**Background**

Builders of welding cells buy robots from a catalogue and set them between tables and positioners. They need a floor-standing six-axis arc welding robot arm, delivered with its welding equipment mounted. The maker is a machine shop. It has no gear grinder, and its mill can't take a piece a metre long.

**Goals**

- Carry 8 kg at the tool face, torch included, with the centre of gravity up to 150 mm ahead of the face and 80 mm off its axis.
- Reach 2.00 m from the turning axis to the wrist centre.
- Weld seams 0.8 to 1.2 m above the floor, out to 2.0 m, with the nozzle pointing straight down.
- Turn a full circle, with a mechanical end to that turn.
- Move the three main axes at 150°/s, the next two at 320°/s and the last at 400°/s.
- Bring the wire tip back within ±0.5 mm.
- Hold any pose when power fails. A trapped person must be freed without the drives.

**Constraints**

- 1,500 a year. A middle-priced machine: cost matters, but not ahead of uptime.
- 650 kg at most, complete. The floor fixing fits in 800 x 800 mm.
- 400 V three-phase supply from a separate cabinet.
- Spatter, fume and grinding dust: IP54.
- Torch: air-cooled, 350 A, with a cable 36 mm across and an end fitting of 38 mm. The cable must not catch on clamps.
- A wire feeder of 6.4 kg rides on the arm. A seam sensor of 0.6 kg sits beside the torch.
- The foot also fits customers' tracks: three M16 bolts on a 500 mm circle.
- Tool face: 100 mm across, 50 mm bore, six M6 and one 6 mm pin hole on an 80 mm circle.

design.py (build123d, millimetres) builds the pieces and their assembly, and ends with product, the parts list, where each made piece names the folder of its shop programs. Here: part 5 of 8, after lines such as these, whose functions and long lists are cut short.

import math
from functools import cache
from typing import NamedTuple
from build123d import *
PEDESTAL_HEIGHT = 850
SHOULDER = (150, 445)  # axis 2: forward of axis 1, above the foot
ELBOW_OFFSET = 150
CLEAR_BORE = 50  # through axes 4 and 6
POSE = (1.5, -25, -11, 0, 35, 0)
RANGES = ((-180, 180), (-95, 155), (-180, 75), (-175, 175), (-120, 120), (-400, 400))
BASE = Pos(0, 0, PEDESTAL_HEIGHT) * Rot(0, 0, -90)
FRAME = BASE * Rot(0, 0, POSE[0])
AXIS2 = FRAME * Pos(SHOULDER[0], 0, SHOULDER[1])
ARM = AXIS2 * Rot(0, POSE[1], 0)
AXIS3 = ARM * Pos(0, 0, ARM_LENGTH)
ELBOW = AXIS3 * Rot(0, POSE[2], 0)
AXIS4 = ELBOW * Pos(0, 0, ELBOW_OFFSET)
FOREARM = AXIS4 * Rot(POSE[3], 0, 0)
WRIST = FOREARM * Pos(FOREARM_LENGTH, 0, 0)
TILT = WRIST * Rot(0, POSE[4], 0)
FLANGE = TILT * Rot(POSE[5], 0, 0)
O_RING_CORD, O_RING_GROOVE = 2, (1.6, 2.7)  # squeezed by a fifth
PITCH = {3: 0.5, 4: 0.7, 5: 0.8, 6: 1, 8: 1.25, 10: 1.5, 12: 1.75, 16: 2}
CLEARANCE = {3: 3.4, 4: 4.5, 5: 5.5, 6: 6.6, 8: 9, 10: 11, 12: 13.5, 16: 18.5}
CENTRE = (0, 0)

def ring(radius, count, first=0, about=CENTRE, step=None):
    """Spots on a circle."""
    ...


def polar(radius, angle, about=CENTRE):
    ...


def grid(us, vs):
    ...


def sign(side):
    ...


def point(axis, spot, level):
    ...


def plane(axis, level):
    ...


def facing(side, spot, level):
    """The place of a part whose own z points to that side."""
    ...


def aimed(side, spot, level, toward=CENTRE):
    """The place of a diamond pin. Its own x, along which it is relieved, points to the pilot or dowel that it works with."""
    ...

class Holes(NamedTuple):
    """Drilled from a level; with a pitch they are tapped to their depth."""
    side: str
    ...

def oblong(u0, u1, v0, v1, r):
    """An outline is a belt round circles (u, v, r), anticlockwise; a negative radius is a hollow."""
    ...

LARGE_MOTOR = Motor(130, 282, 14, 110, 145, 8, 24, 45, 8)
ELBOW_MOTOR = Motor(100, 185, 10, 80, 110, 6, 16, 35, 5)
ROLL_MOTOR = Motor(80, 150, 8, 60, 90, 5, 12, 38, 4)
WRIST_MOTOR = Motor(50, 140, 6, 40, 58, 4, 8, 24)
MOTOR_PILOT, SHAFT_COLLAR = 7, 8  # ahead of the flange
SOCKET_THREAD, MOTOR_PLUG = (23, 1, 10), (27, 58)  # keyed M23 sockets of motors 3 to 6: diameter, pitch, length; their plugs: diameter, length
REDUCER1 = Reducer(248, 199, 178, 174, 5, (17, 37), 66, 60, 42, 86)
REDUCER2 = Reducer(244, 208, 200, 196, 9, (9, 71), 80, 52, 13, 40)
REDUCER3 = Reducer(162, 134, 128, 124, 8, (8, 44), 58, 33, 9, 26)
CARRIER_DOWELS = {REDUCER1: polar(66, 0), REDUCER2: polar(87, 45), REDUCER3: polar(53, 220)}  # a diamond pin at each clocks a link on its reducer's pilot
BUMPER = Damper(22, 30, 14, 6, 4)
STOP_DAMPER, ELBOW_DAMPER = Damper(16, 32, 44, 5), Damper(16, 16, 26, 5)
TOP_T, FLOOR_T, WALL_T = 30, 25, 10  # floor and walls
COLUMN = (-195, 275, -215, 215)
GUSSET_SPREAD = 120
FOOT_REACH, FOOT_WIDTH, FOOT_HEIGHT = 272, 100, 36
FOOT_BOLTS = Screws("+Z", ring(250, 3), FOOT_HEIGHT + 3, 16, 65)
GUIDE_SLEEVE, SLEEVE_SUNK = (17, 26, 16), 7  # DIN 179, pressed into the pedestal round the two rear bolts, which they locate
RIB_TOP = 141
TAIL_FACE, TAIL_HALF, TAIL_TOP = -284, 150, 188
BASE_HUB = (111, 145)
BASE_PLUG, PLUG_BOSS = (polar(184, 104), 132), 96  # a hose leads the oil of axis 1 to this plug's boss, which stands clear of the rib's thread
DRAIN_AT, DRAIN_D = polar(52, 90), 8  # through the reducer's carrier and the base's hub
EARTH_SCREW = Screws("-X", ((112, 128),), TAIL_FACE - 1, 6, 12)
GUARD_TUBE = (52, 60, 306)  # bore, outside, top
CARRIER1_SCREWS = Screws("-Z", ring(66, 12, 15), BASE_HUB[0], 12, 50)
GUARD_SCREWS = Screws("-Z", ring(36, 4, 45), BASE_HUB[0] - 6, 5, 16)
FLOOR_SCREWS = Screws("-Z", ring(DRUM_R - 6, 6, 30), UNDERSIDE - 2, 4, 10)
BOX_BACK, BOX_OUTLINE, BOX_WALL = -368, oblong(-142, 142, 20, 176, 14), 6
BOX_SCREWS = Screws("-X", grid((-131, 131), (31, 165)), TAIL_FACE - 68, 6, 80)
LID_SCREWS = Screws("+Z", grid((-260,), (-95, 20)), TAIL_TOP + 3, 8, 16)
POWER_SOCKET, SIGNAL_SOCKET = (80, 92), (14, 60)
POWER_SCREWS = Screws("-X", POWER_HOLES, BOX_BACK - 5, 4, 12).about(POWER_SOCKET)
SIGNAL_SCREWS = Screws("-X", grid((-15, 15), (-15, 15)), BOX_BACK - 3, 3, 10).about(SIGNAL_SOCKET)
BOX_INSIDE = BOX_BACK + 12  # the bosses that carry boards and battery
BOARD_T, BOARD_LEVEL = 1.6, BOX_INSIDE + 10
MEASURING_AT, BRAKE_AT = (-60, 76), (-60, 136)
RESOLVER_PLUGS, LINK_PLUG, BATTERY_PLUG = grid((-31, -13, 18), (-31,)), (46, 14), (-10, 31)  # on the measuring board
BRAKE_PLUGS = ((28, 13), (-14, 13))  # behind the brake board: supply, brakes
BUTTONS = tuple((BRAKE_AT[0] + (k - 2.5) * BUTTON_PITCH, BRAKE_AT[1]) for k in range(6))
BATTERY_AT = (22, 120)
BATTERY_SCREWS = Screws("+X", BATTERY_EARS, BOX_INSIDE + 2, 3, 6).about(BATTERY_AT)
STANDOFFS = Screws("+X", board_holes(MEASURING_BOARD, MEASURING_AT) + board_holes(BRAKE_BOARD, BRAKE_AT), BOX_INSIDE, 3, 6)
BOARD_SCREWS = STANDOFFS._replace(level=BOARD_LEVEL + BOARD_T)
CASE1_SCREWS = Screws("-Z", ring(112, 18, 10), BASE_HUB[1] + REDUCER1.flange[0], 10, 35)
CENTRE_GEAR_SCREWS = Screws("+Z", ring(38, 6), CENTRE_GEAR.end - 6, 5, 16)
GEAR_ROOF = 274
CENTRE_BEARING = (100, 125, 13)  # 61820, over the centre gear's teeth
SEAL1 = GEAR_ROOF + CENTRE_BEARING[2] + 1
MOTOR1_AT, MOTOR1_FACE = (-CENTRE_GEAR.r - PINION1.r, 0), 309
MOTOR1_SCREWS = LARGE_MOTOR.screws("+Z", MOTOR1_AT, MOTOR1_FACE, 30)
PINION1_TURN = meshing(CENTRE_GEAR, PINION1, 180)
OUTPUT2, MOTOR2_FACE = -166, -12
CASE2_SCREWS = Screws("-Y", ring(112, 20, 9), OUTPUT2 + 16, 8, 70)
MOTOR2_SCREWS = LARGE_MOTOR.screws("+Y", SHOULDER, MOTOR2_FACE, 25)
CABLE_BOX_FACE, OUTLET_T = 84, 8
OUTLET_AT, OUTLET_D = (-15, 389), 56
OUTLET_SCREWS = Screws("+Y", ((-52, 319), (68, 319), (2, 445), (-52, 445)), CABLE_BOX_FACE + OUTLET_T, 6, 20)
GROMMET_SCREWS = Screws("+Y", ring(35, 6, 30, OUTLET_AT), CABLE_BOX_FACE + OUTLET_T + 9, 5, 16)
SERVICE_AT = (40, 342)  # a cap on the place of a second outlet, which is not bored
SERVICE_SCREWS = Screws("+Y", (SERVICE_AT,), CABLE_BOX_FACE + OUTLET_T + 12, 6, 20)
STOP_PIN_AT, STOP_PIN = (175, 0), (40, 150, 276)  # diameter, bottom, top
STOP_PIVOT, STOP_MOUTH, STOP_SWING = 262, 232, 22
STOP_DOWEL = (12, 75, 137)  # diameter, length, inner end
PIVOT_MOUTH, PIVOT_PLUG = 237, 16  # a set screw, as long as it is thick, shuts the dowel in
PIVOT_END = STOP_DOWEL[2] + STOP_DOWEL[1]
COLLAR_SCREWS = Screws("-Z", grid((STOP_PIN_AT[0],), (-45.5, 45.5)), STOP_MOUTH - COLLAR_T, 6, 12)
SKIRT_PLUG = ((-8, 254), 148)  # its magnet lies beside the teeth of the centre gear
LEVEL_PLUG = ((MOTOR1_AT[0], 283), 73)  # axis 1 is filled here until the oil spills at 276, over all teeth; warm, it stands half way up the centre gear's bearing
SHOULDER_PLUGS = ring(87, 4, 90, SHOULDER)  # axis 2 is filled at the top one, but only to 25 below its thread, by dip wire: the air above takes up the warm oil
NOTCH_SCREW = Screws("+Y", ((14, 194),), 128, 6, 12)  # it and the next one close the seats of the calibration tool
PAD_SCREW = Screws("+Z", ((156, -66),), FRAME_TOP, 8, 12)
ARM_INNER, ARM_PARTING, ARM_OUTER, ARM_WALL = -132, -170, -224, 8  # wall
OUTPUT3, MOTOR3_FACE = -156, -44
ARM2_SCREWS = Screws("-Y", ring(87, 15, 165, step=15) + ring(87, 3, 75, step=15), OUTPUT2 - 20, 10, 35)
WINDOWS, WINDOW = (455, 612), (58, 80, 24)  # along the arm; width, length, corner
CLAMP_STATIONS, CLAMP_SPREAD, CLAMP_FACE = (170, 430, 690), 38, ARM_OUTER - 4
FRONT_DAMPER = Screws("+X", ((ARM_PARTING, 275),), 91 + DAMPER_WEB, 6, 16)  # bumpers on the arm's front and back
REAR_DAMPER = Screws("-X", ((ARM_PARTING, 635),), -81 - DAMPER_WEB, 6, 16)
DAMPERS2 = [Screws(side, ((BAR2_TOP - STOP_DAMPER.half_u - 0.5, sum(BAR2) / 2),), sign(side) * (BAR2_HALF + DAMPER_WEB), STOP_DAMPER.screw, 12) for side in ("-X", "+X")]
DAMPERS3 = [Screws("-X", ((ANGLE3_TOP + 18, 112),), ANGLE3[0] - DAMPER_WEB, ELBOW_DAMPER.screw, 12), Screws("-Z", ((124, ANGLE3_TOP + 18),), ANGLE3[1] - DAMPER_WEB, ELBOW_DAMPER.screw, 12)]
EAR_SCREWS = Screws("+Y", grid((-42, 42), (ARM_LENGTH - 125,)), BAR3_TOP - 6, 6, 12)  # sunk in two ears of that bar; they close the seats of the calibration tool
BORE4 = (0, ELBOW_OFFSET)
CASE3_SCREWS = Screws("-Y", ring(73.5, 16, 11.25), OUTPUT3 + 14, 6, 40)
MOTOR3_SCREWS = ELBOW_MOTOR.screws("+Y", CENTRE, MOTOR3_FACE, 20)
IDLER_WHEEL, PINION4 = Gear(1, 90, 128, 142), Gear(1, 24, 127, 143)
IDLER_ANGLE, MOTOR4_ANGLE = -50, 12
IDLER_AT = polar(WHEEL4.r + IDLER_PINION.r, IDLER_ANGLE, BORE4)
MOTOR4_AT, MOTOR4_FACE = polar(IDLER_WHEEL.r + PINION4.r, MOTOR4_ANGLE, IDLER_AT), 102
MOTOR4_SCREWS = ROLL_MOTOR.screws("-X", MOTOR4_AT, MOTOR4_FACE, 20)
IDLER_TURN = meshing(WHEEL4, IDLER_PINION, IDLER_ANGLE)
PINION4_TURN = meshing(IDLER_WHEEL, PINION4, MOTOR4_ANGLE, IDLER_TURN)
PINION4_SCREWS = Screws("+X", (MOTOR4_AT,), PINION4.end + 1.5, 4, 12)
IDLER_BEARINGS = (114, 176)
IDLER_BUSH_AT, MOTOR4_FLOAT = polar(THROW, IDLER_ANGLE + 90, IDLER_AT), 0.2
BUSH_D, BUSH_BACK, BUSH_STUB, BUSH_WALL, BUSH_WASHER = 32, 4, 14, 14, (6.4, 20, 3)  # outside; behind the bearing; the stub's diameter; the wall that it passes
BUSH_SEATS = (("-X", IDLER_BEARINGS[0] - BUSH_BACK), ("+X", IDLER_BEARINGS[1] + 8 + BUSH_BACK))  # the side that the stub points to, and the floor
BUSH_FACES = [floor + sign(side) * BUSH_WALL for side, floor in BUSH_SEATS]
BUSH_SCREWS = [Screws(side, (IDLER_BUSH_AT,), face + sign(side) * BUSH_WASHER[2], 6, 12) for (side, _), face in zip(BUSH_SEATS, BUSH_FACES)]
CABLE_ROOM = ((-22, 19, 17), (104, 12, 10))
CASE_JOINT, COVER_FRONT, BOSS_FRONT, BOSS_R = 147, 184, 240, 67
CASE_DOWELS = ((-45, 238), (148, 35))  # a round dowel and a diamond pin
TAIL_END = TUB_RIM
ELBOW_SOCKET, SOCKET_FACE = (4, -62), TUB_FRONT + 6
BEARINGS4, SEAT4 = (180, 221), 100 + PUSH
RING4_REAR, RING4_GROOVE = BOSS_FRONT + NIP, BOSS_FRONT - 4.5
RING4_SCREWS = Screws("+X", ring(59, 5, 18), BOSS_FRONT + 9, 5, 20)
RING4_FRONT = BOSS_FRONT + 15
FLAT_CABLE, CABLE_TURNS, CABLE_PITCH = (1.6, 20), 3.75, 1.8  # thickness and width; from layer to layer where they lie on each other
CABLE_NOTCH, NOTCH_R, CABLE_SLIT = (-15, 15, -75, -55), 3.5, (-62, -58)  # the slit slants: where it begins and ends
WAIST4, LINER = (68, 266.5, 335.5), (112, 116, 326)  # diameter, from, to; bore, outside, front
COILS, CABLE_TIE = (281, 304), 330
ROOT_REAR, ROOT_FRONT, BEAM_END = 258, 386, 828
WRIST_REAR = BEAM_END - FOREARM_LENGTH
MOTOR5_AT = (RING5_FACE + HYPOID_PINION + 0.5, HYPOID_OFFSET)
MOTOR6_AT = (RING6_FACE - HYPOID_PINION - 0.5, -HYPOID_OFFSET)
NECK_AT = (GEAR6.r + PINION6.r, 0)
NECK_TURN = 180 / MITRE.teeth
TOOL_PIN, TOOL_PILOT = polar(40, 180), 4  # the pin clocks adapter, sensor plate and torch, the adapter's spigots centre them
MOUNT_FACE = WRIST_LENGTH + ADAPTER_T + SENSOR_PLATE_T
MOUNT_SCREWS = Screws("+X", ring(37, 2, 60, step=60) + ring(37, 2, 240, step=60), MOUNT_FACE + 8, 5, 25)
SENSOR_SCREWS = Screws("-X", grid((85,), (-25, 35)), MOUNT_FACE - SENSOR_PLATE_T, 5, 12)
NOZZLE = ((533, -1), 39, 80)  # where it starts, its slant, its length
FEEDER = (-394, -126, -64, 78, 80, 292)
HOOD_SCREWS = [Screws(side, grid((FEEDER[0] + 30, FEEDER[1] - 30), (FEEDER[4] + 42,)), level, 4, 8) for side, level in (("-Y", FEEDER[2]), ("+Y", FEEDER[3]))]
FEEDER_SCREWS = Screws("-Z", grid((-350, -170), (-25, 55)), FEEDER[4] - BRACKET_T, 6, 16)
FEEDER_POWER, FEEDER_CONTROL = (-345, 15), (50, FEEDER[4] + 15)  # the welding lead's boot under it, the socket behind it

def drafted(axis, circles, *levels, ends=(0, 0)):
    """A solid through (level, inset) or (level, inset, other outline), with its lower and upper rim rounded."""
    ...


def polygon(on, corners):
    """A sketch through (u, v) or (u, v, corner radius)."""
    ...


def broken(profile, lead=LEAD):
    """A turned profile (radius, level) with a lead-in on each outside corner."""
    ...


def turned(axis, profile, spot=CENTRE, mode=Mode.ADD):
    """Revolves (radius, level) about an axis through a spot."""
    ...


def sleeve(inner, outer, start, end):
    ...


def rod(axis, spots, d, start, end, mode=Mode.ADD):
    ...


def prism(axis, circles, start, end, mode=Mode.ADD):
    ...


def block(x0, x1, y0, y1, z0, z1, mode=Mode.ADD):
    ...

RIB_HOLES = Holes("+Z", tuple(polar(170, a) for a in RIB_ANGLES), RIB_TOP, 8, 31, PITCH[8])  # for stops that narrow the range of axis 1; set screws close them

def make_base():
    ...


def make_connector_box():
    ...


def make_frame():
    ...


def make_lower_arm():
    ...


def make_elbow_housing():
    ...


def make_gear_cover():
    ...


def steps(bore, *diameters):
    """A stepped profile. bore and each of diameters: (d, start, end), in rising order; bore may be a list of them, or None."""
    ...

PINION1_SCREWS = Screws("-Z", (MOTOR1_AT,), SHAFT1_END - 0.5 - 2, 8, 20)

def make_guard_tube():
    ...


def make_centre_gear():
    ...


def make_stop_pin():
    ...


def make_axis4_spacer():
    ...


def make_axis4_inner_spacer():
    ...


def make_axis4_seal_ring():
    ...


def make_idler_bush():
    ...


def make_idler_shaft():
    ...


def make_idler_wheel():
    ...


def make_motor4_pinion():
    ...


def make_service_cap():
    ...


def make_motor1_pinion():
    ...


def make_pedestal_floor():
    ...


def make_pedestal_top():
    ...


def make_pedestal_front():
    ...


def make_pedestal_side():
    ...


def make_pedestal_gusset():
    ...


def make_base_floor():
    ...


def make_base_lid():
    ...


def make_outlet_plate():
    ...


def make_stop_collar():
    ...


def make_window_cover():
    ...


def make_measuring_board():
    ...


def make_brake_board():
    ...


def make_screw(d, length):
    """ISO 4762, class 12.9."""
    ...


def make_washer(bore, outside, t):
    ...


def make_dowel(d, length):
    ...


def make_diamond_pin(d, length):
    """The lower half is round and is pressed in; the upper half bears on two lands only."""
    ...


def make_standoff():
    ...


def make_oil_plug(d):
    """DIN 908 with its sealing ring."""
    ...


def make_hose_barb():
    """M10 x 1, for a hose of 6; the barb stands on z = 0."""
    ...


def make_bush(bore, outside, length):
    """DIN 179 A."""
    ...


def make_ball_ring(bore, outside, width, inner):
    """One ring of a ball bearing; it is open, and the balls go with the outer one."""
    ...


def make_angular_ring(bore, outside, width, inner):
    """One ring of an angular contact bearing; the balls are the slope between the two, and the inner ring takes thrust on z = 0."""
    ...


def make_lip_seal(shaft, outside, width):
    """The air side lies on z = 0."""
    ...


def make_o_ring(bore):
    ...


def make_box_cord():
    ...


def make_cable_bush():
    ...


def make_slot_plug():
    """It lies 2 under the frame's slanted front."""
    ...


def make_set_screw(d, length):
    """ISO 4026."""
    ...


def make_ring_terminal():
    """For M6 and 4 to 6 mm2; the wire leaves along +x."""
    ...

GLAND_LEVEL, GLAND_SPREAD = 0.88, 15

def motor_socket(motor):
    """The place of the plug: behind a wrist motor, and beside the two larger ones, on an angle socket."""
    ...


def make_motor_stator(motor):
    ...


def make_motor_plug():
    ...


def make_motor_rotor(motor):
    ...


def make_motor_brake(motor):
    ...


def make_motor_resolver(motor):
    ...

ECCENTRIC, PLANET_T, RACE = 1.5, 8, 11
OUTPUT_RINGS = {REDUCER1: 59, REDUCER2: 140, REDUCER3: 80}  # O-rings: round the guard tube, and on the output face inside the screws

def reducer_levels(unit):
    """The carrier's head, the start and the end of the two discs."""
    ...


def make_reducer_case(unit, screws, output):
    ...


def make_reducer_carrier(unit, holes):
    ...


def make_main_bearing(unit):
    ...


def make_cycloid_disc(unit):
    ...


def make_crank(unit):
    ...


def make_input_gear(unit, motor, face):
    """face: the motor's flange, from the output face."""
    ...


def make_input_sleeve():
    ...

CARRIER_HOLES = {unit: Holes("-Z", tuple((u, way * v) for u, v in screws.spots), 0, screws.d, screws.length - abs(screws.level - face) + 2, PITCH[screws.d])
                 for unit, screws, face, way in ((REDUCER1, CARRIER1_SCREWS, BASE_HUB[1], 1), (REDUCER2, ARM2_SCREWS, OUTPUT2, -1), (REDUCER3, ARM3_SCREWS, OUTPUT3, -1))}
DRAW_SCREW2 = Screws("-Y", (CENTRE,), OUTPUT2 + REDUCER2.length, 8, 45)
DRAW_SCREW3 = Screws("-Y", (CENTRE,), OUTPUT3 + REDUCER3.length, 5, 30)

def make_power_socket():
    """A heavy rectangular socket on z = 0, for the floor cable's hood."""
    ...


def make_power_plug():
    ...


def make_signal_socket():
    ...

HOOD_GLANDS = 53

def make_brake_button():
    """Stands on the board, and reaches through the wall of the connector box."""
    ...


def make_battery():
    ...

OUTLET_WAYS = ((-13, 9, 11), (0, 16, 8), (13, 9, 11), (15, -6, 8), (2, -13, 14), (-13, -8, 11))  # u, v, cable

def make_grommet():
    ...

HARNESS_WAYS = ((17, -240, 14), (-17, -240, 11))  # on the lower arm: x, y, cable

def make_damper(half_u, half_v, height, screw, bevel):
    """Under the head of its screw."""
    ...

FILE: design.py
def make_feeder_base():
    """The wire drive's tray with its feed plate and gear motor."""
    x0, x1, y0, y1, z0, z1 = FEEDER
    with BuildPart() as tray:
        block(x0, x1, y0, y1, z0, z0 + 30)
        block(x0 + 1.5, x1 - 1.5, y0 + 1.5, y1 - 1.5, z0 + 30, z0 + 48)
        block(x0 + 5, x1 - 5, y0 + 10, y1 - 10, z0 + 10, z0 + 50, Mode.SUBTRACT)
        for screws in HOOD_SCREWS:
            rod("Y", screws.spots, screws.d, screws.level, screws.level - sign(screws.side) * 10, Mode.SUBTRACT)
        rod("Z", FEEDER_SCREWS.spots, 14, z0 + 10, z0 + 18)
        block(x1 - 195, x1 - 2, y1, y1 + 4, z0 + 2, z0 + 28)  # the side rail, its two slots and screws
        for x in (x1 - 38, x1 - 148):
            prism("Y", ((x - 32, z0 + 15, 4.5), (x, z0 + 15, 4.5)), y1, y1 + 4, Mode.SUBTRACT)
            add(facing("+Y", (x, z0 + 15), y1 + 4) * make_screw(8, 8))
        block(x0 + 40, x1 - 30, -26, -14, z0 + 10, z0 + 150)
        rod("Y", ((-255, ELBOW_OFFSET + 25),), 76, y0 + 4, -26)
        rod("Y", FEED_ROLLS, 16, -24, -14, Mode.SUBTRACT)
        for start, end, d in ((x0 - 22, x0 + 80, 18), (x1 - 70, x1 + 8, 40)):  # wire inlet and torch socket
            rod("X", ((0, ELBOW_OFFSET),), d, start, end)
        block(x0 + 50, x0 + 80, -14, 0, ELBOW_OFFSET - 7, ELBOW_OFFSET + 7)
        rod("Y", ((-345, z0 + 15),), 20, y1, y1 + 24)  # gas inlet
        rod("Z", (FEEDER_POWER,), 40, z0 - 15, z0)
        rod("X", (FEEDER_CONTROL,), 22, x0 - 16, x0)
        rod("Z", FEEDER_SCREWS.spots, 6, z0, z0 + 15, Mode.SUBTRACT)
    return tray.part


FEED_ROLLS = grid((-280, -230), (ELBOW_OFFSET - 22.3, ELBOW_OFFSET + 22.3))


@cache
def make_feed_roll():
    with BuildPart() as roll:
        turned("Y", ((0, -24), (8, -24), (8, -7), (22, -7), (22, -0.6), (21.4, 0), (22, 0.6), (22, 7), (0, 7)))
    return roll.part

def make_feeder_hood():
    x0, x1, y0, y1, z0, z1 = FEEDER
    outline = lambda t: ((y0 + t, z0 + 30), (y1 - t, z0 + 30), (y1 - t, z1 - 24 - t / 2), (y1 - 30 - t / 2, z1 - t), (y0 + 30 + t / 2, z1 - t), (y0 + t, z1 - 24 - t / 2))
    with BuildPart() as hood:
        extrude(polygon(plane("X", x0), outline(0)), x1 - x0, dir=(1, 0, 0))
        extrude(polygon(plane("X", x0 + 1.5), outline(1.5)), x1 - x0 - 3, dir=(1, 0, 0), mode=Mode.SUBTRACT)
        rod("X", ((0, ELBOW_OFFSET),), 19, x0, x0 + 2, Mode.SUBTRACT)
        rod("X", ((0, ELBOW_OFFSET),), 41, x1 - 2, x1, Mode.SUBTRACT)
        rod("Y", HOOD_SCREWS[0].spots, CLEARANCE[4], y0, y1, Mode.SUBTRACT)
        for x, z in grid((-318, -196), (146, 160, 222, 236, 250)):  # louvres
            add(drafted("Y", oblong(x - 46, x + 46, z - 5, z + 5, 4.5), (y1 - 0.5, 0), (y1 + 4, 2)))
            block(x - 38, x + 38, y1 - 2, y1 + 2.5, z - 6, z - 1, Mode.SUBTRACT)
    return hood.part


def make_torch_body():
    """Collision mount and body; the cable ends on its tail."""
    with BuildPart() as body:
        turned("X", broken(steps(None, (38, MOUNT_FACE - 30, MOUNT_FACE), (90, MOUNT_FACE, MOUNT_FACE + 8), (60, MOUNT_FACE + 8, MOUNT_FACE + 18), (86, MOUNT_FACE + 18, 272), (60, 272, 340)), 1.5))
        rod("X", MOUNT_SCREWS.spots, CLEARANCE[5], MOUNT_FACE, MOUNT_SCREWS.level, Mode.SUBTRACT)
        rod("X", MOUNT_SCREWS.spots, 10, MOUNT_SCREWS.level, 273, Mode.SUBTRACT)
        rod("X", (TOOL_PIN,), 6.05, MOUNT_FACE - 1, MOUNT_SCREWS.level, Mode.SUBTRACT)
        turned("X", sleeve(38, CLEAR_BORE, MOUNT_FACE, MOUNT_FACE + TOOL_PILOT + 0.5), mode=Mode.SUBTRACT)
    return body.part


def make_torch_neck():
    start, slant, _ = NOZZLE
    way = Vector(math.cos(math.radians(slant)), 0, -math.sin(math.radians(slant)))
    root, end = Vector(340, 0, 6), Vector(start[0], 0, start[1])
    knee = end - way * 46
    rise = (knee - root).normalized()
    with BuildPart() as neck:
        turned("X", ((0, 340), (26, 340), (26, 346), (20, 350), (0, 350)))
        with Locations(Plane(root, x_dir=rise, z_dir=(0, 1, 0))):
            add(revolve(polygon(Plane.XY, ((4, 0), (4, 17), (56, 16), (70, 10), (70, 0))), Axis.X, mode=Mode.PRIVATE))
        with BuildLine() as path:
            FilletPolyline(root + rise * 60, knee, end, radius=70)
        with BuildSketch(Plane(root + rise * 60, z_dir=rise)) as section:
            Circle(9.5)
        sweep(section.sketch, path.line)
    return neck.part


def make_torch_nozzle():
    with BuildPart() as nozzle:
        turned("Z", ((0, 0), (12, 0), (12, 14), (11, 14), (11, 18), (12.5, 18), (12.5, 56), (10, NOZZLE[2]), (8, NOZZLE[2]), (10, 56), (10, 36), (4, 36), (3, NOZZLE[2] - 2), (0, NOZZLE[2] - 2)))
    return nozzle.part


SENSOR_Y = (58, 104)


def make_sensor_body():
    with BuildPart() as body:
        prism("Y", oblong(MOUNT_FACE, 251, -42, 58, 5), *SENSOR_Y)
        prism("Y", ((256, -46, 4), (286, -54, 4), (326, -26, 4), (322, 60, 4), (256, 54, 4)), SENSOR_Y[0], SENSOR_Y[0] + 4)
        block(250, 256, SENSOR_Y[0], SENSOR_Y[0] + 4, -36, 50)
        rod("X", SENSOR_SCREWS.spots, 5, MOUNT_FACE, MOUNT_FACE + 10, Mode.SUBTRACT)
    return body.part


def make_sensor_cover():
    with BuildPart() as cover:
        add(drafted("Y", ((258, -48, 6), (287, -56, 6), (329, -27, 6), (325, 63, 6), (258, 56, 6)), (SENSOR_Y[0] + 4, 0), (SENSOR_Y[1] + 6, 0.5), ends=(0, 2)))
        rod("Y", ((262, -38), (262, 44), (268, -8), (268, 12), (322, -22), (320, 56)), 4, SENSOR_Y[1] + 5, SENSOR_Y[1] + 6, Mode.SUBTRACT)  # its sunk screws
    return cover.part


# ================================================================ places
MOTOR1 = FRAME * facing("-Z", MOTOR1_AT, MOTOR1_FACE)
MOTOR2 = AXIS2 * facing("-Y", CENTRE, MOTOR2_FACE)
MOTOR3 = ELBOW * facing("-Y", CENTRE, MOTOR3_FACE)
MOTOR4 = ELBOW * facing("+X", MOTOR4_AT, MOTOR4_FACE)
MOTOR5 = WRIST * facing("+X", MOTOR5_AT, WRIST_REAR)
MOTOR6 = WRIST * facing("+X", MOTOR6_AT, WRIST_REAR)
UPRIGHT, SIDEWAYS = Rot(0, 0, -90), Rot(0, 0, 180)  # turn the large motors' glands to the outlet
CASE1, CARRIER1 = FRAME * Pos(0, 0, BASE_HUB[1]), BASE * Pos(0, 0, BASE_HUB[1])
CASE2, CARRIER2 = AXIS2 * facing("+Y", CENTRE, OUTPUT2), ARM * facing("+Y", CENTRE, OUTPUT2)
CASE3, CARRIER3 = ELBOW * facing("+Y", CENTRE, OUTPUT3), AXIS3 * facing("+Y", CENTRE, OUTPUT3)
IDLER4 = ELBOW * Pos(0, *IDLER_AT) * Rot(IDLER_TURN, 0, 0)
NECK = TILT * Pos(0, *NECK_AT) * Rot(NECK_TURN, 0, 0)
STOP_HINGE = FRAME * Pos(*STOP_PIN_AT, STOP_PIVOT)
FLOOR_LEVEL = FLOOR_T - PEDESTAL_HEIGHT
GUSSET_PLACES = [Pos(x, side * GUSSET_SPREAD, FLOOR_LEVEL) * Rot(0, 0, turn) * Rot(90, 0, 0) * Pos(0, 0, -WALL_T / 2) for x, turn in ((COLUMN[1], 0), (COLUMN[0], 180)) for side in (1, -1)]
GUSSET_PLACES += [Pos((COLUMN[0] + COLUMN[1]) / 2 + along * GUSSET_SPREAD, y, FLOOR_LEVEL) * Rot(0, 0, turn) * Rot(90, 0, 0) * Pos(0, 0, -WALL_T / 2) for y, turn in ((COLUMN[3], 90), (COLUMN[2], -90)) for along in (1, -1)]


def discs(unit):
    _, start, end = reducer_levels(unit)
    return [Pos(ECCENTRIC, 0, start), Pos(-ECCENTRIC, 0, (start + end) / 2 + 1)]


def main_bearings(unit):
    head, start, _ = reducer_levels(unit)
    return [Pos(0, 0, head), Pos(0, 0, unit.length - (start - head))]


# ================================================================ words for the product's sheet
LINKS = {"base": BASE, "frame": FRAME, "lower arm": ARM, "elbow": ELBOW, "forearm": FOREARM, "tilt housing": TILT, "tool flange": FLANGE}


def spot_of(place, local=(0, 0, 0)):
    return [round(c, 3) for c in (place * Pos(*local)).position]


def way(place, side):
    local = point(side, CENTRE, sign(side)) if isinstance(side, str) else side
    return [round(c, 6) for c in ((place * Pos(*local)).position - place.position).normalized()]


def some(name, first, last):
    return [f"{name}-{k}" for k in range(first, last + 1)]


def put(copies, place, side, travel):
    return {"put": copies, "from": way(place, side), "travel": travel}


def hinge(name, on, moves, place, side):
    return {"name": name, "type": "hinge", "on": on, "moves": moves, "at": spot_of(place), "axis": way(place, side)}


def main_axis(n, place, side):
    links = list(LINKS)
    return {**hinge(f"axis {n}", links[n - 1], links[n], place, side), "range": [limit - POSE[n - 1] for limit in RANGES[n - 1]]}


def threads(holes):
    return [{"male": False, "d": holes.d, "pitch": holes.pitch, "from": point(holes.side, spot, holes.level), "to": point(holes.side, spot, holes.level - sign(holes.side) * holes.depth)} for spot in holes.spots]


def male_thread(d, pitch, length, place=Location()):
    return [{"male": True, "d": d, "pitch": pitch, "from": spot_of(place), "to": spot_of(place, (0, 0, -length))}]


def socket_thread(motor):
    return male_thread(*SOCKET_THREAD, motor_socket(motor) * Pos(0, 0, SOCKET_THREAD[2]))


def end_thread(motor):
    return threads(Holes("+Z", (CENTRE,), motor.shaft_length, motor.end_thread, 22, PITCH[motor.end_thread]))


def cable(d, *stops, finish="black rubber"):
    """Each stop is (link, point) or (link, point, way), in that link's frame."""
    spots = [Vector(spot_of(LINKS[stop[0]], stop[1])) for stop in stops]
    through = []
    for k, stop in enumerate(stops):
        between = (spots[min(k + 1, len(spots) - 1)] - spots[k]).normalized() if k == 0 else (spots[k] - spots[k - 1]).normalized()
        if 0 < k < len(stops) - 1:
            between += (spots[k + 1] - spots[k]).normalized()
        through.append([stop[0], list(spots[k]), way(LINKS[stop[0]], stop[2]) if len(stop) > 2 else [round(c, 4) for c in between.normalized()]])
    return {"d": d, "finish": finish, "through": through}


def riser(k, start):
    """One cable of the main harness: from the connector box, up the guard tube and out of the frame."""
    u, v, _ = OUTLET_WAYS[k]
    return [("base", start, "+X"), ("base", (-190, -1.6 * v, 56 - u), "+X"), ("base", (-52, -v, 52 - u), "+X"), ("base", (u, -v, GUARD_SCREWS.level), "+Z"), ("frame", (u, -v, GUARD_TUBE[2] + 4), "+Z"),
            ("frame", (OUTLET_AT[0] + u, CABLE_BOX_FACE - 8, OUTLET_AT[1] + v), "+Y"), ("frame", (OUTLET_AT[0] + u, GROMMET_SCREWS.level + 8, OUTLET_AT[1] + v), "+Y")]


def to_elbow(k):
    """One of the two cables that go on round the back of the frame and up the lower arm."""
    x, y, _ = HARNESS_WAYS[k]
    s = 15 * k
    return [("frame", (-25 - s, 172 - s, 325)), ("frame", (-110, 140 - s, 246)), ("frame", (-212 + s, 45, 224)), ("frame", (-205 + s, -75, 224)), ("frame", (-90, -160 + s, 236)), ("frame", (40 - s, -190, 300 + s)),
            ("lower arm", (x - 95, y - 2, -5)), ("lower arm", (x, y, CLAMP_STATIONS[0] - 20), "+Z"), ("lower arm", (x, y, CLAMP_STATIONS[2] + 20), "+Z"), ("lower arm", (x + 10, y - 12, 900), "+Z"),
            ("elbow", (85 + s, -215, 85 + s)), ("elbow", (180 + 2 * s, -150, 0)), ("elbow", (SOCKET_FACE + 70 + 28 * k, ELBOW_SOCKET[0] - HOOD_GLANDS, ELBOW_SOCKET[1]), "+Y")]


def to_wrist(k):
    """One of the two flat cables that cross axis 4: through the duct, round the shaft, and along the beam with a fold that lets the wrist be drawn out."""
    lift, x = CABLE_PITCH * k, COILS[k]
    outer, inner = LINER[0] / 2 - 1.5 * CABLE_PITCH + lift, WAIST4[0] / 2 + CABLE_PITCH / 2 + lift
    slit = [(at, 0, ELBOW_OFFSET + z + CABLE_PITCH / 2 - lift) for at, z in zip((BOSS_FRONT, RING4_FRONT), CABLE_SLIT)]
    count = round(8 * CABLE_TURNS)
    coil = [("forearm", (x, *polar(outer + (inner - outer) * n / count, 270 - 45 * n)), (0, *polar(1, 180 - 45 * n))) for n in range(1, count)]
    (wy, wz, _), (y, z) = CABLE_ROOM[0], (MOTOR5_AT, MOTOR6_AT)[k]
    return [("elbow", (SOCKET_BACK, ELBOW_SOCKET[0] - 22, ELBOW_SOCKET[1] + 5 + 3 * k), "-X"), ("elbow", (67 + 3 * k, wy, -18), "+Z"), ("elbow", (100, wy, wz + 3 - 3 * k), "+X"),
            ("elbow", (COVER_FRONT + 8, wy, wz + 3 - 3 * k), "+X"), ("elbow", (218 + 3 * k, wy / 2, 52), "+Z"), *[("elbow", at, tuple(Vector(slit[1]) - Vector(slit[0]))) for at in slit],
            *[("elbow", (at - 12, 0, ELBOW_OFFSET - outer), "+X") for at in COILS[:k + 1]], *coil, ("forearm", (x + 12, inner, 0), "+X"), ("forearm", (CABLE_TIE + 2, inner + 0.5, 0), "+X"),
            ("forearm", (CABLE_TIE + 14 - lift, 52 + lift, 0)), ("forearm", (372, 74, z / 2)), ("forearm", (420, 74, z), "+X"), ("forearm", (580, 74, z), "+X"), ("forearm", (590, 84, z), "+Y"),
            ("forearm", (580, 94, z), "-X"), ("forearm", (470, 94, z), "-X"), ("forearm", (460, 104, z), "+Y"), ("forearm", (470, y, z), "+X"),
            ("forearm", (BEAM_END - WRIST_MOTOR.length - 3 - MOTOR_PLUG[1], y, z), "+X")]


def to_motor(y, motor, place, *via):
    """A hybrid cable, from the elbow's socket to the plug of a motor under the rear cover."""
    plug = ELBOW.inverse() * place * motor_socket(motor)
    return cable(11, ("elbow", (SOCKET_BACK, ELBOW_SOCKET[0] + y, ELBOW_SOCKET[1] - 4), "-X"), *[("elbow", *stop) for stop in via], ("elbow", spot_of(plug, (0, 0, MOTOR_PLUG[1])), way(plug, "-Z")))


SOCKET_BACK = SOCKET_FACE - 16
POWER_PINS = [(BOX_BACK + 14, POWER_SOCKET[0], POWER_SOCKET[1] + z) for z in (-10, -26, 10)]
*SIGNAL_PINS, LINK_PIN, BATTERY_PIN = [(BOARD_LEVEL + 8, MEASURING_AT[0] + u, MEASURING_AT[1] + v) for u, v in (*RESOLVER_PLUGS, LINK_PLUG, BATTERY_PLUG)]
BRAKE_PINS = [(BOARD_LEVEL + 8, BRAKE_AT[0] + u, BRAKE_AT[1] - v) for u, v in BRAKE_PLUGS]
GLAND1 = [(MOTOR1_AT[0] + s * GLAND_SPREAD, LARGE_MOTOR.square / 2 + 20, MOTOR1_FACE + GLAND_LEVEL * LARGE_MOTOR.length) for s in (-1, 1)]
GLAND2 = [(SHOULDER[0] - LARGE_MOTOR.square / 2 - 20, MOTOR2_FACE + GLAND_LEVEL * LARGE_MOTOR.length, SHOULDER[1] + s * GLAND_SPREAD) for s in (-1, 1)]


if __name__ == "__main__":
    assembly = Compound(children=[
        BASE * Pos(0, 0, -PEDESTAL_HEIGHT) * make_pedestal_floor(),  # Pedestal floor-1
        *[BASE * Pos(0, at, FLOOR_LEVEL) * Rot(90, 0, 0) * make_pedestal_side() for at in (COLUMN[3], COLUMN[2] + WALL_T)],  # Pedestal side
        *[BASE * facing("+X", (0, FLOOR_LEVEL), at) * make_pedestal_front() for at in (COLUMN[1] - WALL_T, COLUMN[0])],  # Pedestal front
        *[BASE * at * make_pedestal_gusset() for at in GUSSET_PLACES],  # Pedestal gusset
        BASE * Pos(0, 0, -TOP_T) * make_pedestal_top(),  # Pedestal top-1
        *[BASE * Pos(*at, -SLEEVE_SUNK) * make_bush(*GUIDE_SLEEVE) for at in FOOT_BOLTS.spots[1:]],  # Guide sleeve
        FRAME * make_frame(),  # Frame-1
        FRAME * facing("-Z", CENTRE, SEAL1 + 8) * make_lip_seal(60, 80, 8),  # Lip seal 60x80x8-1
        CASE1 * make_reducer_case(REDUCER1, CASE1_SCREWS, BASE_HUB[1]),  # Reducer 1 case-1
        CARRIER1 * make_reducer_carrier(REDUCER1, CARRIER_HOLES[REDUCER1]),  # Reducer 1 carrier-1
        *[CARRIER1 * at * make_main_bearing(REDUCER1) for at in main_bearings(REDUCER1)],  # Reducer 1 main bearing
        *[CARRIER1 * at * make_cycloid_disc(REDUCER1) for at in discs(REDUCER1)],  # Reducer 1 disc
        *[CARRIER1 * Pos(*at) * make_crank(REDUCER1) for at in ring(REDUCER1.cranks, 3)],  # Reducer 1 crank
        CASE1 * make_input_sleeve(),  # Reducer 1 input sleeve-1
        CASE1 * Pos(0, 0, REDUCER1.flange[1] + 4.5) * make_o_ring(195.8),  # O-ring 192x2-1
        CARRIER1 * Pos(0, 0, 4.5) * make_o_ring(OUTPUT_RINGS[REDUCER1]),  # O-ring 59x2-1
        FRAME * make_centre_gear(),  # Centre gear-1
        FRAME * Pos(0, 0, GEAR_ROOF) * make_ball_ring(*CENTRE_BEARING, False),  # Bearing 61820 outer ring-1
        FRAME * Pos(0, 0, GEAR_ROOF) * make_ball_ring(*CENTRE_BEARING, True),  # Bearing 61820 inner ring-1
        *[FRAME * at * make_screw(5, 16) for at in CENTRE_GEAR_SCREWS.places()],  # Screw M5x16
        *[FRAME * at * make_screw(10, 35) for at in CASE1_SCREWS.places()],  # Screw M10x35
        FRAME * Pos(*STOP_PIN_AT) * make_stop_pin(),  # Stop pin-1
        FRAME * facing("+X", (0, STOP_PIVOT), STOP_DOWEL[2]) * make_dowel(*STOP_DOWEL[:2]),  # Pull dowel 12x75-1
        FRAME * facing("+X", (0, STOP_PIVOT), PIVOT_END + PIVOT_PLUG) * make_set_screw(PIVOT_PLUG, PIVOT_PLUG),  # Set screw M16x16-1
        FRAME * make_slot_plug(),  # Slot plug-1
        FRAME * Pos(0, 0, COLLAR_SCREWS.level) * make_stop_collar(),  # Stop collar-1
        *[FRAME * at * make_screw(6, 12) for at in COLLAR_SCREWS.places()],  # Screw M6x12
        *[FRAME * at * make_screw(6, 12) for at in NOTCH_SCREW.places()],  # Screw M6x12
        *[FRAME * at * make_screw(8, 12) for at in PAD_SCREW.places()],  # Screw M8x12
        BASE * make_base(),  # Base-1
        *[BASE * facing("-Z", *at) * make_hose_barb() for at in ((DRAIN_AT, BASE_HUB[0]), (BASE_PLUG[0], PLUG_BOSS))],  # Hose barb
        BASE * Pos(*DRAIN_AT, BASE_HUB[1] - O_RING_GROOVE[0] / 2) * make_o_ring(10),  # O-ring 10x2-1
        BASE * aimed("+Z", CARRIER_DOWELS[REDUCER1], BASE_HUB[1] - 10) * make_diamond_pin(6, 20),  # Diamond pin 6x20-1
        *[BASE * at * make_screw(12, 50) for at in CARRIER1_SCREWS.places()],  # Screw M12x50
        BASE * make_guard_tube(),  # Guard tube-1
        *[BASE * at * make_screw(5, 16) for at in GUARD_SCREWS.places()],  # Screw M5x16
        BASE * Pos(0, 0, FLOOR_SCREWS.level) * make_base_floor(),  # Base floor-1
        *[BASE * at * make_screw(4, 10) for at in FLOOR_SCREWS.places()],  # Screw M4x10
        *[BASE * Pos(*at, FOOT_HEIGHT) * make_washer(17, 30, 3) for at in FOOT_BOLTS.spots],  # Washer M16
        *[BASE * at * make_screw(16, 65) for at in FOOT_BOLTS.places()],  # Screw M16x65
        *[BASE * facing("+Z", at, BASE_PLUG[1]) * make_oil_plug(16) for at in BASE_PLUG[:1]],  # Drain plug
        *[BASE * Pos(*at, RIB_TOP) * make_set_screw(8, 10) for at in RIB_HOLES.spots],  # Set screw M8x10
        BASE * facing("-X", EARTH_SCREW.spots[0], TAIL_FACE) * Rot(0, 0, 180) * make_ring_terminal(),  # Earth terminal-1
        *[BASE * at * make_screw(6, 12) for at in EARTH_SCREW.places()],  # Screw M6x12
        BASE * make_box_cord(),  # Sealing cord-1
        BASE * make_connector_box(),  # Connector box-1
        BASE * facing("-X", POWER_SOCKET, BOX_BACK) * make_power_socket(),  # Power socket-1
        *[BASE * at * make_screw(4, 12) for at in POWER_SCREWS.places()],  # Screw M4x12
        BASE * facing("-X", SIGNAL_SOCKET, BOX_BACK) * make_signal_socket(),  # Signal socket-1
        *[BASE * at * make_screw(3, 10) for at in SIGNAL_SCREWS.places()],  # Screw M3x10
        *[BASE * at * make_standoff() for at in STANDOFFS.places()],  # Standoff M3x10
        BASE * facing("+X", MEASURING_AT, BOARD_LEVEL) * make_measuring_board(),  # Measuring board-1
        BASE * facing("-X", BRAKE_AT, BOARD_LEVEL + BOARD_T) * make_brake_board(),  # Brake board-1
        *[BASE * facing("-X", at, BOARD_LEVEL) * make_brake_button() for at in BUTTONS],  # Brake button
        *[BASE * at * make_screw(3, 6) for at in BOARD_SCREWS.places()],  # Screw M3x6
        BASE * facing("+X", BATTERY_AT, BOX_INSIDE) * make_battery(),  # Battery-1
        *[BASE * at * make_screw(3, 6) for at in BATTERY_SCREWS.places()],  # Screw M3x6
        *[BASE * at * make_screw(6, 80) for at in BOX_SCREWS.places()],  # Screw M6x80
        BASE * facing("-X", POWER_SOCKET, BOX_BACK) * make_power_plug(),  # Power plug-1
        BASE * Pos(0, 0, TAIL_TOP) * make_base_lid(),  # Base lid-1
        *[BASE * at * make_screw(8, 16) for at in LID_SCREWS.places()],  # Screw M8x16
        MOTOR1 * UPRIGHT * make_motor_stator(LARGE_MOTOR),  # Large motor stator-1
        MOTOR1 * Rot(0, 0, -PINION1_TURN) * make_motor_rotor(LARGE_MOTOR),  # Large motor rotor-1
        MOTOR1 * UPRIGHT * make_motor_brake(LARGE_MOTOR),  # Large motor brake-1
        MOTOR1 * UPRIGHT * make_motor_resolver(LARGE_MOTOR),  # Large motor resolver-1
        MOTOR1 * Pos(0, 0, MOTOR_PILOT / 2) * make_o_ring(106.8),  # O-ring 105x2-1
        FRAME * Pos(*MOTOR1_AT) * Rot(0, 0, PINION1_TURN) * make_motor1_pinion(),  # Motor 1 pinion-1
        FRAME * Pos(*MOTOR1_AT, PINION1_SCREWS.level) * make_washer(8.4, 32, 2),  # End washer M8-1
        *[FRAME * at * make_screw(8, 20) for at in PINION1_SCREWS.places()],  # Screw M8x20
        *[FRAME * at * make_screw(8, 30) for at in MOTOR1_SCREWS.places()],  # Screw M8x30
        CASE2 * make_reducer_case(REDUCER2, CASE2_SCREWS, OUTPUT2),  # Reducer 2 case-1
        CARRIER2 * make_reducer_carrier(REDUCER2, CARRIER_HOLES[REDUCER2]),  # Reducer 2 carrier-1
        *[CARRIER2 * at * make_main_bearing(REDUCER2) for at in main_bearings(REDUCER2)],  # Reducer 2 main bearing
        *[CARRIER2 * at * make_cycloid_disc(REDUCER2) for at in discs(REDUCER2)],  # Reducer 2 disc
        *[CARRIER2 * Pos(*at) * make_crank(REDUCER2) for at in ring(REDUCER2.cranks, 3)],  # Reducer 2 crank
        CASE2 * Pos(0, 0, REDUCER2.flange[1] + 4.5) * make_o_ring(204.8),  # O-ring 200x2-1
        CARRIER2 * Pos(0, 0, O_RING_GROOVE[0] - O_RING_CORD / 2) * make_o_ring(OUTPUT_RINGS[REDUCER2]),  # O-ring 140x2-1
        *[AXIS2 * at * make_screw(8, 70) for at in CASE2_SCREWS.places()],  # Screw M8x70
        MOTOR2 * SIDEWAYS * make_motor_stator(LARGE_MOTOR),  # Large motor stator-2
        MOTOR2 * make_motor_rotor(LARGE_MOTOR),  # Large motor rotor-2
        MOTOR2 * SIDEWAYS * make_motor_brake(LARGE_MOTOR),  # Large motor brake-2
        MOTOR2 * SIDEWAYS * make_motor_resolver(LARGE_MOTOR),  # Large motor resolver-2
        MOTOR2 * Pos(0, 0, MOTOR_PILOT / 2) * make_o_ring(106.8),  # O-ring 105x2-2
        CASE2 * make_input_gear(REDUCER2, LARGE_MOTOR, MOTOR2_FACE - OUTPUT2),  # Reducer 2 input gear-1
        *[AXIS2 * at * make_screw(8, 45) for at in DRAW_SCREW2.places()],  # Screw M8x45
        *[FRAME * at * make_screw(8, 25) for at in MOTOR2_SCREWS.places()],  # Screw M8x25

        *[FRAME * facing("+Y", at, MOTOR2_FACE) * make_oil_plug(16) for at in SHOULDER_PLUGS[:2] + SHOULDER_PLUGS[3:]],  # Oil plug
        FRAME * facing("+Y", SHOULDER_PLUGS[2], MOTOR2_FACE) * make_oil_plug(16),  # Magnet plug-1
        FRAME * facing("+Y", *SKIRT_PLUG) * make_oil_plug(16),  # Magnet plug-2
        FRAME * facing("+Y", *LEVEL_PLUG) * make_oil_plug(16),  # Level plug-1
        FRAME * facing("-Y", CENTRE, OUTLET_SCREWS.level) * make_outlet_plate(),  # Outlet plate-1
        *[FRAME * at * make_screw(6, 20) for at in OUTLET_SCREWS.places()],  # Screw M6x20
        FRAME * Pos(OUTLET_AT[0], 0, OUTLET_AT[1]) * make_grommet(),  # Cable entry-1
        *[FRAME * at * make_screw(5, 16) for at in GROMMET_SCREWS.places()],  # Screw M5x16
        FRAME * Pos(SERVICE_AT[0], 0, SERVICE_AT[1]) * make_service_cap(),  # Service cap-1
        *[FRAME * at * make_screw(6, 20) for at in SERVICE_SCREWS.places()],  # Screw M6x20
        ARM * make_lower_arm(),  # Lower arm-1
        *[ARM * at * make_screw(10, 35) for at in ARM2_SCREWS.places()],  # Screw M10x35
        *[ARM * facing("+Y", (0, at), ARM_INNER) * make_window_cover() for at in WINDOWS],  # Window cover
        ARM * FRONT_DAMPER.places()[0] * make_damper(*BUMPER),  # Damper-1
        *[ARM * at * make_screw(6, 16) for at in FRONT_DAMPER.places()],  # Screw M6x16
        ARM * REAR_DAMPER.places()[0] * make_damper(*BUMPER),  # Damper-2
        *[ARM * at * make_screw(6, 16) for at in REAR_DAMPER.places()],  # Screw M6x16
        *[ARM * at.places()[0] * make_damper(*STOP_DAMPER) for at in DAMPERS2],  # Stop damper
        *[ARM * at.places()[0] * make_screw(5, 12) for at in DAMPERS2],  # Screw M5x12
        *[ARM * at * make_screw(6, 12) for at in EAR_SCREWS.places()],  # Screw M6x12
        ARM * aimed("+Y", CARRIER_DOWELS[REDUCER2], OUTPUT2 - 10) * make_diamond_pin(6, 20),  # Diamond pin 6x20-2
        AXIS3 * aimed("+Y", CARRIER_DOWELS[REDUCER3], OUTPUT3 - 10) * make_diamond_pin(6, 20),  # Diamond pin 6x20-3
        ELBOW * make_elbow_housing(),  # Elbow housing-1
        *[ELBOW * at.places()[0] * make_damper(*ELBOW_DAMPER) for at in DAMPERS3],  # Elbow stop damper
        *[ELBOW * at.places()[0] * make_screw(5, 12) for at in DAMPERS3],  # Screw M5x12
        *[ELBOW * facing(side, IDLER_BUSH_AT, floor + sign(side) * O_RING_GROOVE[0] / 2) * make_o_ring(BUSH_STUB) for side, floor in BUSH_SEATS],  # O-ring 14x2
        *[ELBOW * facing(side, IDLER_BUSH_AT, face) * make_washer(*BUSH_WASHER) for (side, _), face in zip(BUSH_SEATS, BUSH_FACES)],  # End washer M6
        *[ELBOW * at.places()[0] * make_screw(6, 12) for at in BUSH_SCREWS],  # Screw M6x12
        ELBOW * facing("+X", IDLER_BUSH_AT, IDLER_BEARINGS[0]) * Rot(0, 0, IDLER_ANGLE - 90) * make_idler_bush(),  # Idler bush-1
        CASE3 * make_reducer_case(REDUCER3, CASE3_SCREWS, OUTPUT3),  # Reducer 3 case-1
        CARRIER3 * make_reducer_carrier(REDUCER3, CARRIER_HOLES[REDUCER3]),  # Reducer 3 carrier-1
        *[CARRIER3 * at * make_main_bearing(REDUCER3) for at in main_bearings(REDUCER3)],  # Reducer 3 main bearing
        *[CARRIER3 * at * make_cycloid_disc(REDUCER3) for at in discs(REDUCER3)],  # Reducer 3 disc
        *[CARRIER3 * Pos(*at) * make_crank(REDUCER3) for at in ring(REDUCER3.cranks, 3)],  # Reducer 3 crank
        CASE3 * Pos(0, 0, REDUCER3.flange[1] + 4.5) * make_o_ring(130.8),  # O-ring 128x2-1
        CARRIER3 * Pos(0, 0, O_RING_GROOVE[0] - O_RING_CORD / 2) * make_o_ring(OUTPUT_RINGS[REDUCER3]),  # O-ring 80x2-1
        *[ELBOW * at * make_screw(6, 40) for at in CASE3_SCREWS.places()],  # Screw M6x40
        MOTOR3 * make_motor_stator(ELBOW_MOTOR),  # Elbow motor stator-1
        MOTOR3 * make_motor_rotor(ELBOW_MOTOR),  # Elbow motor rotor-1
        MOTOR3 * make_motor_brake(ELBOW_MOTOR),  # Elbow motor brake-1
        MOTOR3 * make_motor_resolver(ELBOW_MOTOR),  # Elbow motor resolver-1
        MOTOR3 * motor_socket(ELBOW_MOTOR) * make_motor_plug(),  # Motor plug-1
        MOTOR3 * Pos(0, 0, MOTOR_PILOT / 2) * make_o_ring(76.8),  # O-ring 75x2-1
        CASE3 * make_input_gear(REDUCER3, ELBOW_MOTOR, MOTOR3_FACE - OUTPUT3),  # Reducer 3 input gear-1
        *[ELBOW * at * make_screw(5, 30) for at in DRAW_SCREW3.places()],  # Screw M5x30
        *[ELBOW * at * make_screw(6, 20) for at in MOTOR3_SCREWS.places()],  # Screw M6x20
        IDLER4 * make_idler_shaft(),  # Idler shaft-1
        IDLER4 * make_idler_wheel(),  # Idler wheel-1
        ELBOW * facing("+X", IDLER_AT, IDLER_BEARINGS[0]) * make_ball_ring(12, 28, 8, False),  # Bearing 6001 outer ring-1
        ELBOW * facing("+X", IDLER_AT, IDLER_BEARINGS[0]) * make_ball_ring(12, 28, 8, True),  # Bearing 6001 inner ring-1
        MOTOR4 * make_motor_stator(ROLL_MOTOR),  # Roll motor stator-1
        MOTOR4 * Rot(0, 0, PINION4_TURN) * make_motor_rotor(ROLL_MOTOR),  # Roll motor rotor-1
        MOTOR4 * make_motor_brake(ROLL_MOTOR),  # Roll motor brake-1
        MOTOR4 * make_motor_resolver(ROLL_MOTOR),  # Roll motor resolver-1
        MOTOR4 * motor_socket(ROLL_MOTOR) * make_motor_plug(),  # Motor plug-2
        MOTOR4 * Pos(0, 0, MOTOR_PILOT / 2) * make_o_ring(56.8),  # O-ring 56x2-1
        ELBOW * Pos(0, *MOTOR4_AT) * Rot(PINION4_TURN, 0, 0) * make_motor4_pinion(),  # Motor 4 pinion-1
        ELBOW * facing("+X", MOTOR4_AT, PINION4.end) * make_washer(4.3, 18, 1.5),  # End washer M4-1
        *[ELBOW * at * make_screw(4, 12) for at in PINION4_SCREWS.places()],  # Screw M4x12
        *[ELBOW * at * make_screw(5, 20) for at in MOTOR4_SCREWS.places()],  # Screw M5x20
        ELBOW * facing("+X", BORE4, TAIL_END) * make_lip_seal(60, 75, 8),  # Lip seal 60x75x8-1
        ELBOW * facing("+X", CASE_DOWELS[0], CASE_JOINT - 10) * make_dowel(6, 20),  # Dowel 6x20-4
        ELBOW * aimed("+X", CASE_DOWELS[1], CASE_JOINT - 10, CASE_DOWELS[0]) * make_diamond_pin(6, 20),  # Diamond pin 6x20-4
        ELBOW * make_gear_cover(),  # Gear cover-1
        ELBOW * facing("-X", IDLER_BUSH_AT, IDLER_BEARINGS[1] + 8) * Rot(0, 0, 90 - IDLER_ANGLE) * make_idler_bush(),  # Idler bush-2
        ELBOW * facing("+X", IDLER_AT, IDLER_BEARINGS[1]) * make_ball_ring(12, 28, 8, False),  # Bearing 6001 outer ring-2
        ELBOW * facing("+X", IDLER_AT, IDLER_BEARINGS[1]) * make_ball_ring(12, 28, 8, True),  # Bearing 6001 inner ring-2
        AXIS4 * facing("+X", CENTRE, BEARINGS4[0]) * make_angular_ring(80, 100, 10, False),  # Bearing 71816 outer ring-1
        AXIS4 * facing("+X", CENTRE, BEARINGS4[0]) * make_angular_ring(80, 100, 10, True),  # Bearing 71816 inner ring-1
        AXIS4 * make_axis4_spacer(),  # Axis 4 spacer-1
        FOREARM * make_axis4_inner_spacer(),  # Axis 4 inner spacer-1
        AXIS4 * facing("-X", CENTRE, BEARINGS4[1] + 10) * make_angular_ring(80, 100, 10, False),  # Bearing 71816 outer ring-2
        AXIS4 * facing("-X", CENTRE, BEARINGS4[1] + 10) * make_angular_ring(80, 100, 10, True),  # Bearing 71816 inner ring-2
        AXIS4 * make_axis4_seal_ring(),  # Axis 4 seal ring-1
        AXIS4 * facing("+X", CENTRE, RING4_GROOVE) * make_o_ring(SEAT4 - 2 * O_RING_GROOVE[0]),  # O-ring 95x2-1
        *[AXIS4 * at * make_screw(5, 20) for at in RING4_SCREWS.places()],  # Screw M5x20
        AXIS4 * facing("-X", CENTRE, RING4_FRONT) * make_lip_seal(85, 100, 9),  # Lip seal 85x100x9-1
        AXIS4 * make_cable_bush(),  # Cable bush-1
